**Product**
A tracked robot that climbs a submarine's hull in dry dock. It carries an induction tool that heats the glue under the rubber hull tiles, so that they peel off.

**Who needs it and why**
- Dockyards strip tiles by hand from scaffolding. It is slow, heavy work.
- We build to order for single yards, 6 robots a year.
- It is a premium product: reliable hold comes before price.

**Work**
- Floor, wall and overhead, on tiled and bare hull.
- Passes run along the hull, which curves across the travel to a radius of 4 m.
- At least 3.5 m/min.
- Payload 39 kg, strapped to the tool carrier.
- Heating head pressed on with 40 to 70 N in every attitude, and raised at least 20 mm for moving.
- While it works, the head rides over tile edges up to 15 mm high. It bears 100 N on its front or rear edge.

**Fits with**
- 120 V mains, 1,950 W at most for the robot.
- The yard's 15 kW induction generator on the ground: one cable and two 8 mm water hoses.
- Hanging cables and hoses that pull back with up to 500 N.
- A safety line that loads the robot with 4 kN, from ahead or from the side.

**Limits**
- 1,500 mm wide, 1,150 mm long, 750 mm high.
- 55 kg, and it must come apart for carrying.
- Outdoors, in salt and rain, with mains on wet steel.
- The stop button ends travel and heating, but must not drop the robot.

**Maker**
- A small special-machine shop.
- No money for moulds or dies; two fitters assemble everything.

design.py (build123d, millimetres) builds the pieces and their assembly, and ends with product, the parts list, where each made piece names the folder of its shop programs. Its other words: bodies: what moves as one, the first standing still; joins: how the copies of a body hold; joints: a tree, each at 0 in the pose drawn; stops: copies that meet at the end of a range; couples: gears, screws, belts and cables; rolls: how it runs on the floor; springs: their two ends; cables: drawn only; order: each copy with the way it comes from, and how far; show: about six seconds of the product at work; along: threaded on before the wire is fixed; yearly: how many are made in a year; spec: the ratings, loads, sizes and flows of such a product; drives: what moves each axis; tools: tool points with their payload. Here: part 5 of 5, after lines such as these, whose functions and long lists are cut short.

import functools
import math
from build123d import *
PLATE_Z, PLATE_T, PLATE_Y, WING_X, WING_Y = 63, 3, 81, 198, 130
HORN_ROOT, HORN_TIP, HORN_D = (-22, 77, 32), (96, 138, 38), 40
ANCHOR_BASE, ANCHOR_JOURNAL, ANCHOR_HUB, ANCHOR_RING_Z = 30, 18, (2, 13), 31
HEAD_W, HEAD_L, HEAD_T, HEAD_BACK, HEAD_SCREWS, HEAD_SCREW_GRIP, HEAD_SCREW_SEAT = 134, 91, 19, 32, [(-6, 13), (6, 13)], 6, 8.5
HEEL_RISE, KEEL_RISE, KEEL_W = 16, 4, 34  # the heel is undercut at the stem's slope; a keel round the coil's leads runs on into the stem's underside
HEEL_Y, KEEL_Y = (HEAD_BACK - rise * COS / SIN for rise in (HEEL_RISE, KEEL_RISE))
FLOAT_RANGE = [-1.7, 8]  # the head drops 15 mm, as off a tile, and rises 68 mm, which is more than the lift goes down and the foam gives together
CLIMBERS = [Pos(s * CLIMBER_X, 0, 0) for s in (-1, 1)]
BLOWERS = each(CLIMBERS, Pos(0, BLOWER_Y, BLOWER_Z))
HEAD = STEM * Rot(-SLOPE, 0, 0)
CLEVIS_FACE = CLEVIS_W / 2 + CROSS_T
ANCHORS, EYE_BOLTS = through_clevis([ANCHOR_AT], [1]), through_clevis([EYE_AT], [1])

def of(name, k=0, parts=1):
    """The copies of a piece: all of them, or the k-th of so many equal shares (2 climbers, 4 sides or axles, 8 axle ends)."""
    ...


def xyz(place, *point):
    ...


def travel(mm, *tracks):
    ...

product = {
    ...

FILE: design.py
    "show": [
        {"move": {"roll": 400, **travel(400), "left blower": 1440, "right blower": 1440}, "seconds": 2.4, "steady": True},
        {"move": {"cross shaft": 150, "float": FLOAT_RANGE[0], "left blower": 1800, "right blower": 1800}, "seconds": 0.6},
        {"move": {"cross shaft": 360, "left blower": 2160, "right blower": 2160}, "seconds": 0.6},
        {"move": {"roll": 150, **travel(150), "left blower": 3060, "right blower": 3060}, "seconds": 1.5, "steady": True},
        {"move": {"cross shaft": 150, "left blower": 3420, "right blower": 3420}, "seconds": 0.6},
        {"move": {"cross shaft": 0, "float": 0, "left blower": 3720, "right blower": 3720}, "seconds": 0.5},
    ],
    "spec": {
        "grams": 43700,
        "size": [1324, None, None],
        "volts": 120,
        "watts": 1950,
        "use": "outdoor",
        # The 0.2 bar are a vacuum: the blower draws the chamber so far below the air outside
        "flows": [
            *[{"of": "air", "bar": 0.2, "in": xyz(home, 0, 0, PLATE_Z + 1), "out": xyz(BLOWERS[c], *(Vector(HORN_TIP) * 0.97 + Vector(HORN_ROOT) * 0.03)), "bore": 10} for c, home in enumerate(CLIMBERS)],
        ],
        # 20 kPa on the roof of each chamber; the peeling force on toe or heel; a fall, straight or from the side, on a safety line whose absorber holds it to 4 kN; the hanging tether
        "loads": [
            *[{"on": plate, "newtons": 640, "way": [0, 0, -1]} for plate in of("Sealing plate")],
            {"on": "Head-1", "newtons": 100, "way": [0, 1, 0], "at": xyz(HEAD, 0, HEAD_BACK - HEAD_L, -HEAD_T / 2)},
            {"on": "Head-1", "newtons": 100, "way": [0, -1, 0], "at": xyz(HEAD, KEEL_W, (HEEL_Y + HEAD_BACK) / 2, HEEL_RISE / 2 - HEAD_T)},
            *[{"on": "Anchor ring-1", "newtons": 4000, "way": way, "at": xyz(ANCHORS[0], 0, 0, CLEVIS_FACE + ANCHOR_RING_Z)} for way in ([0, 1, 0], [1, 0, 0])],
            {"on": "Eye nut-1", "newtons": 500, "way": [0, -1, 0]},
        ],
    },
}
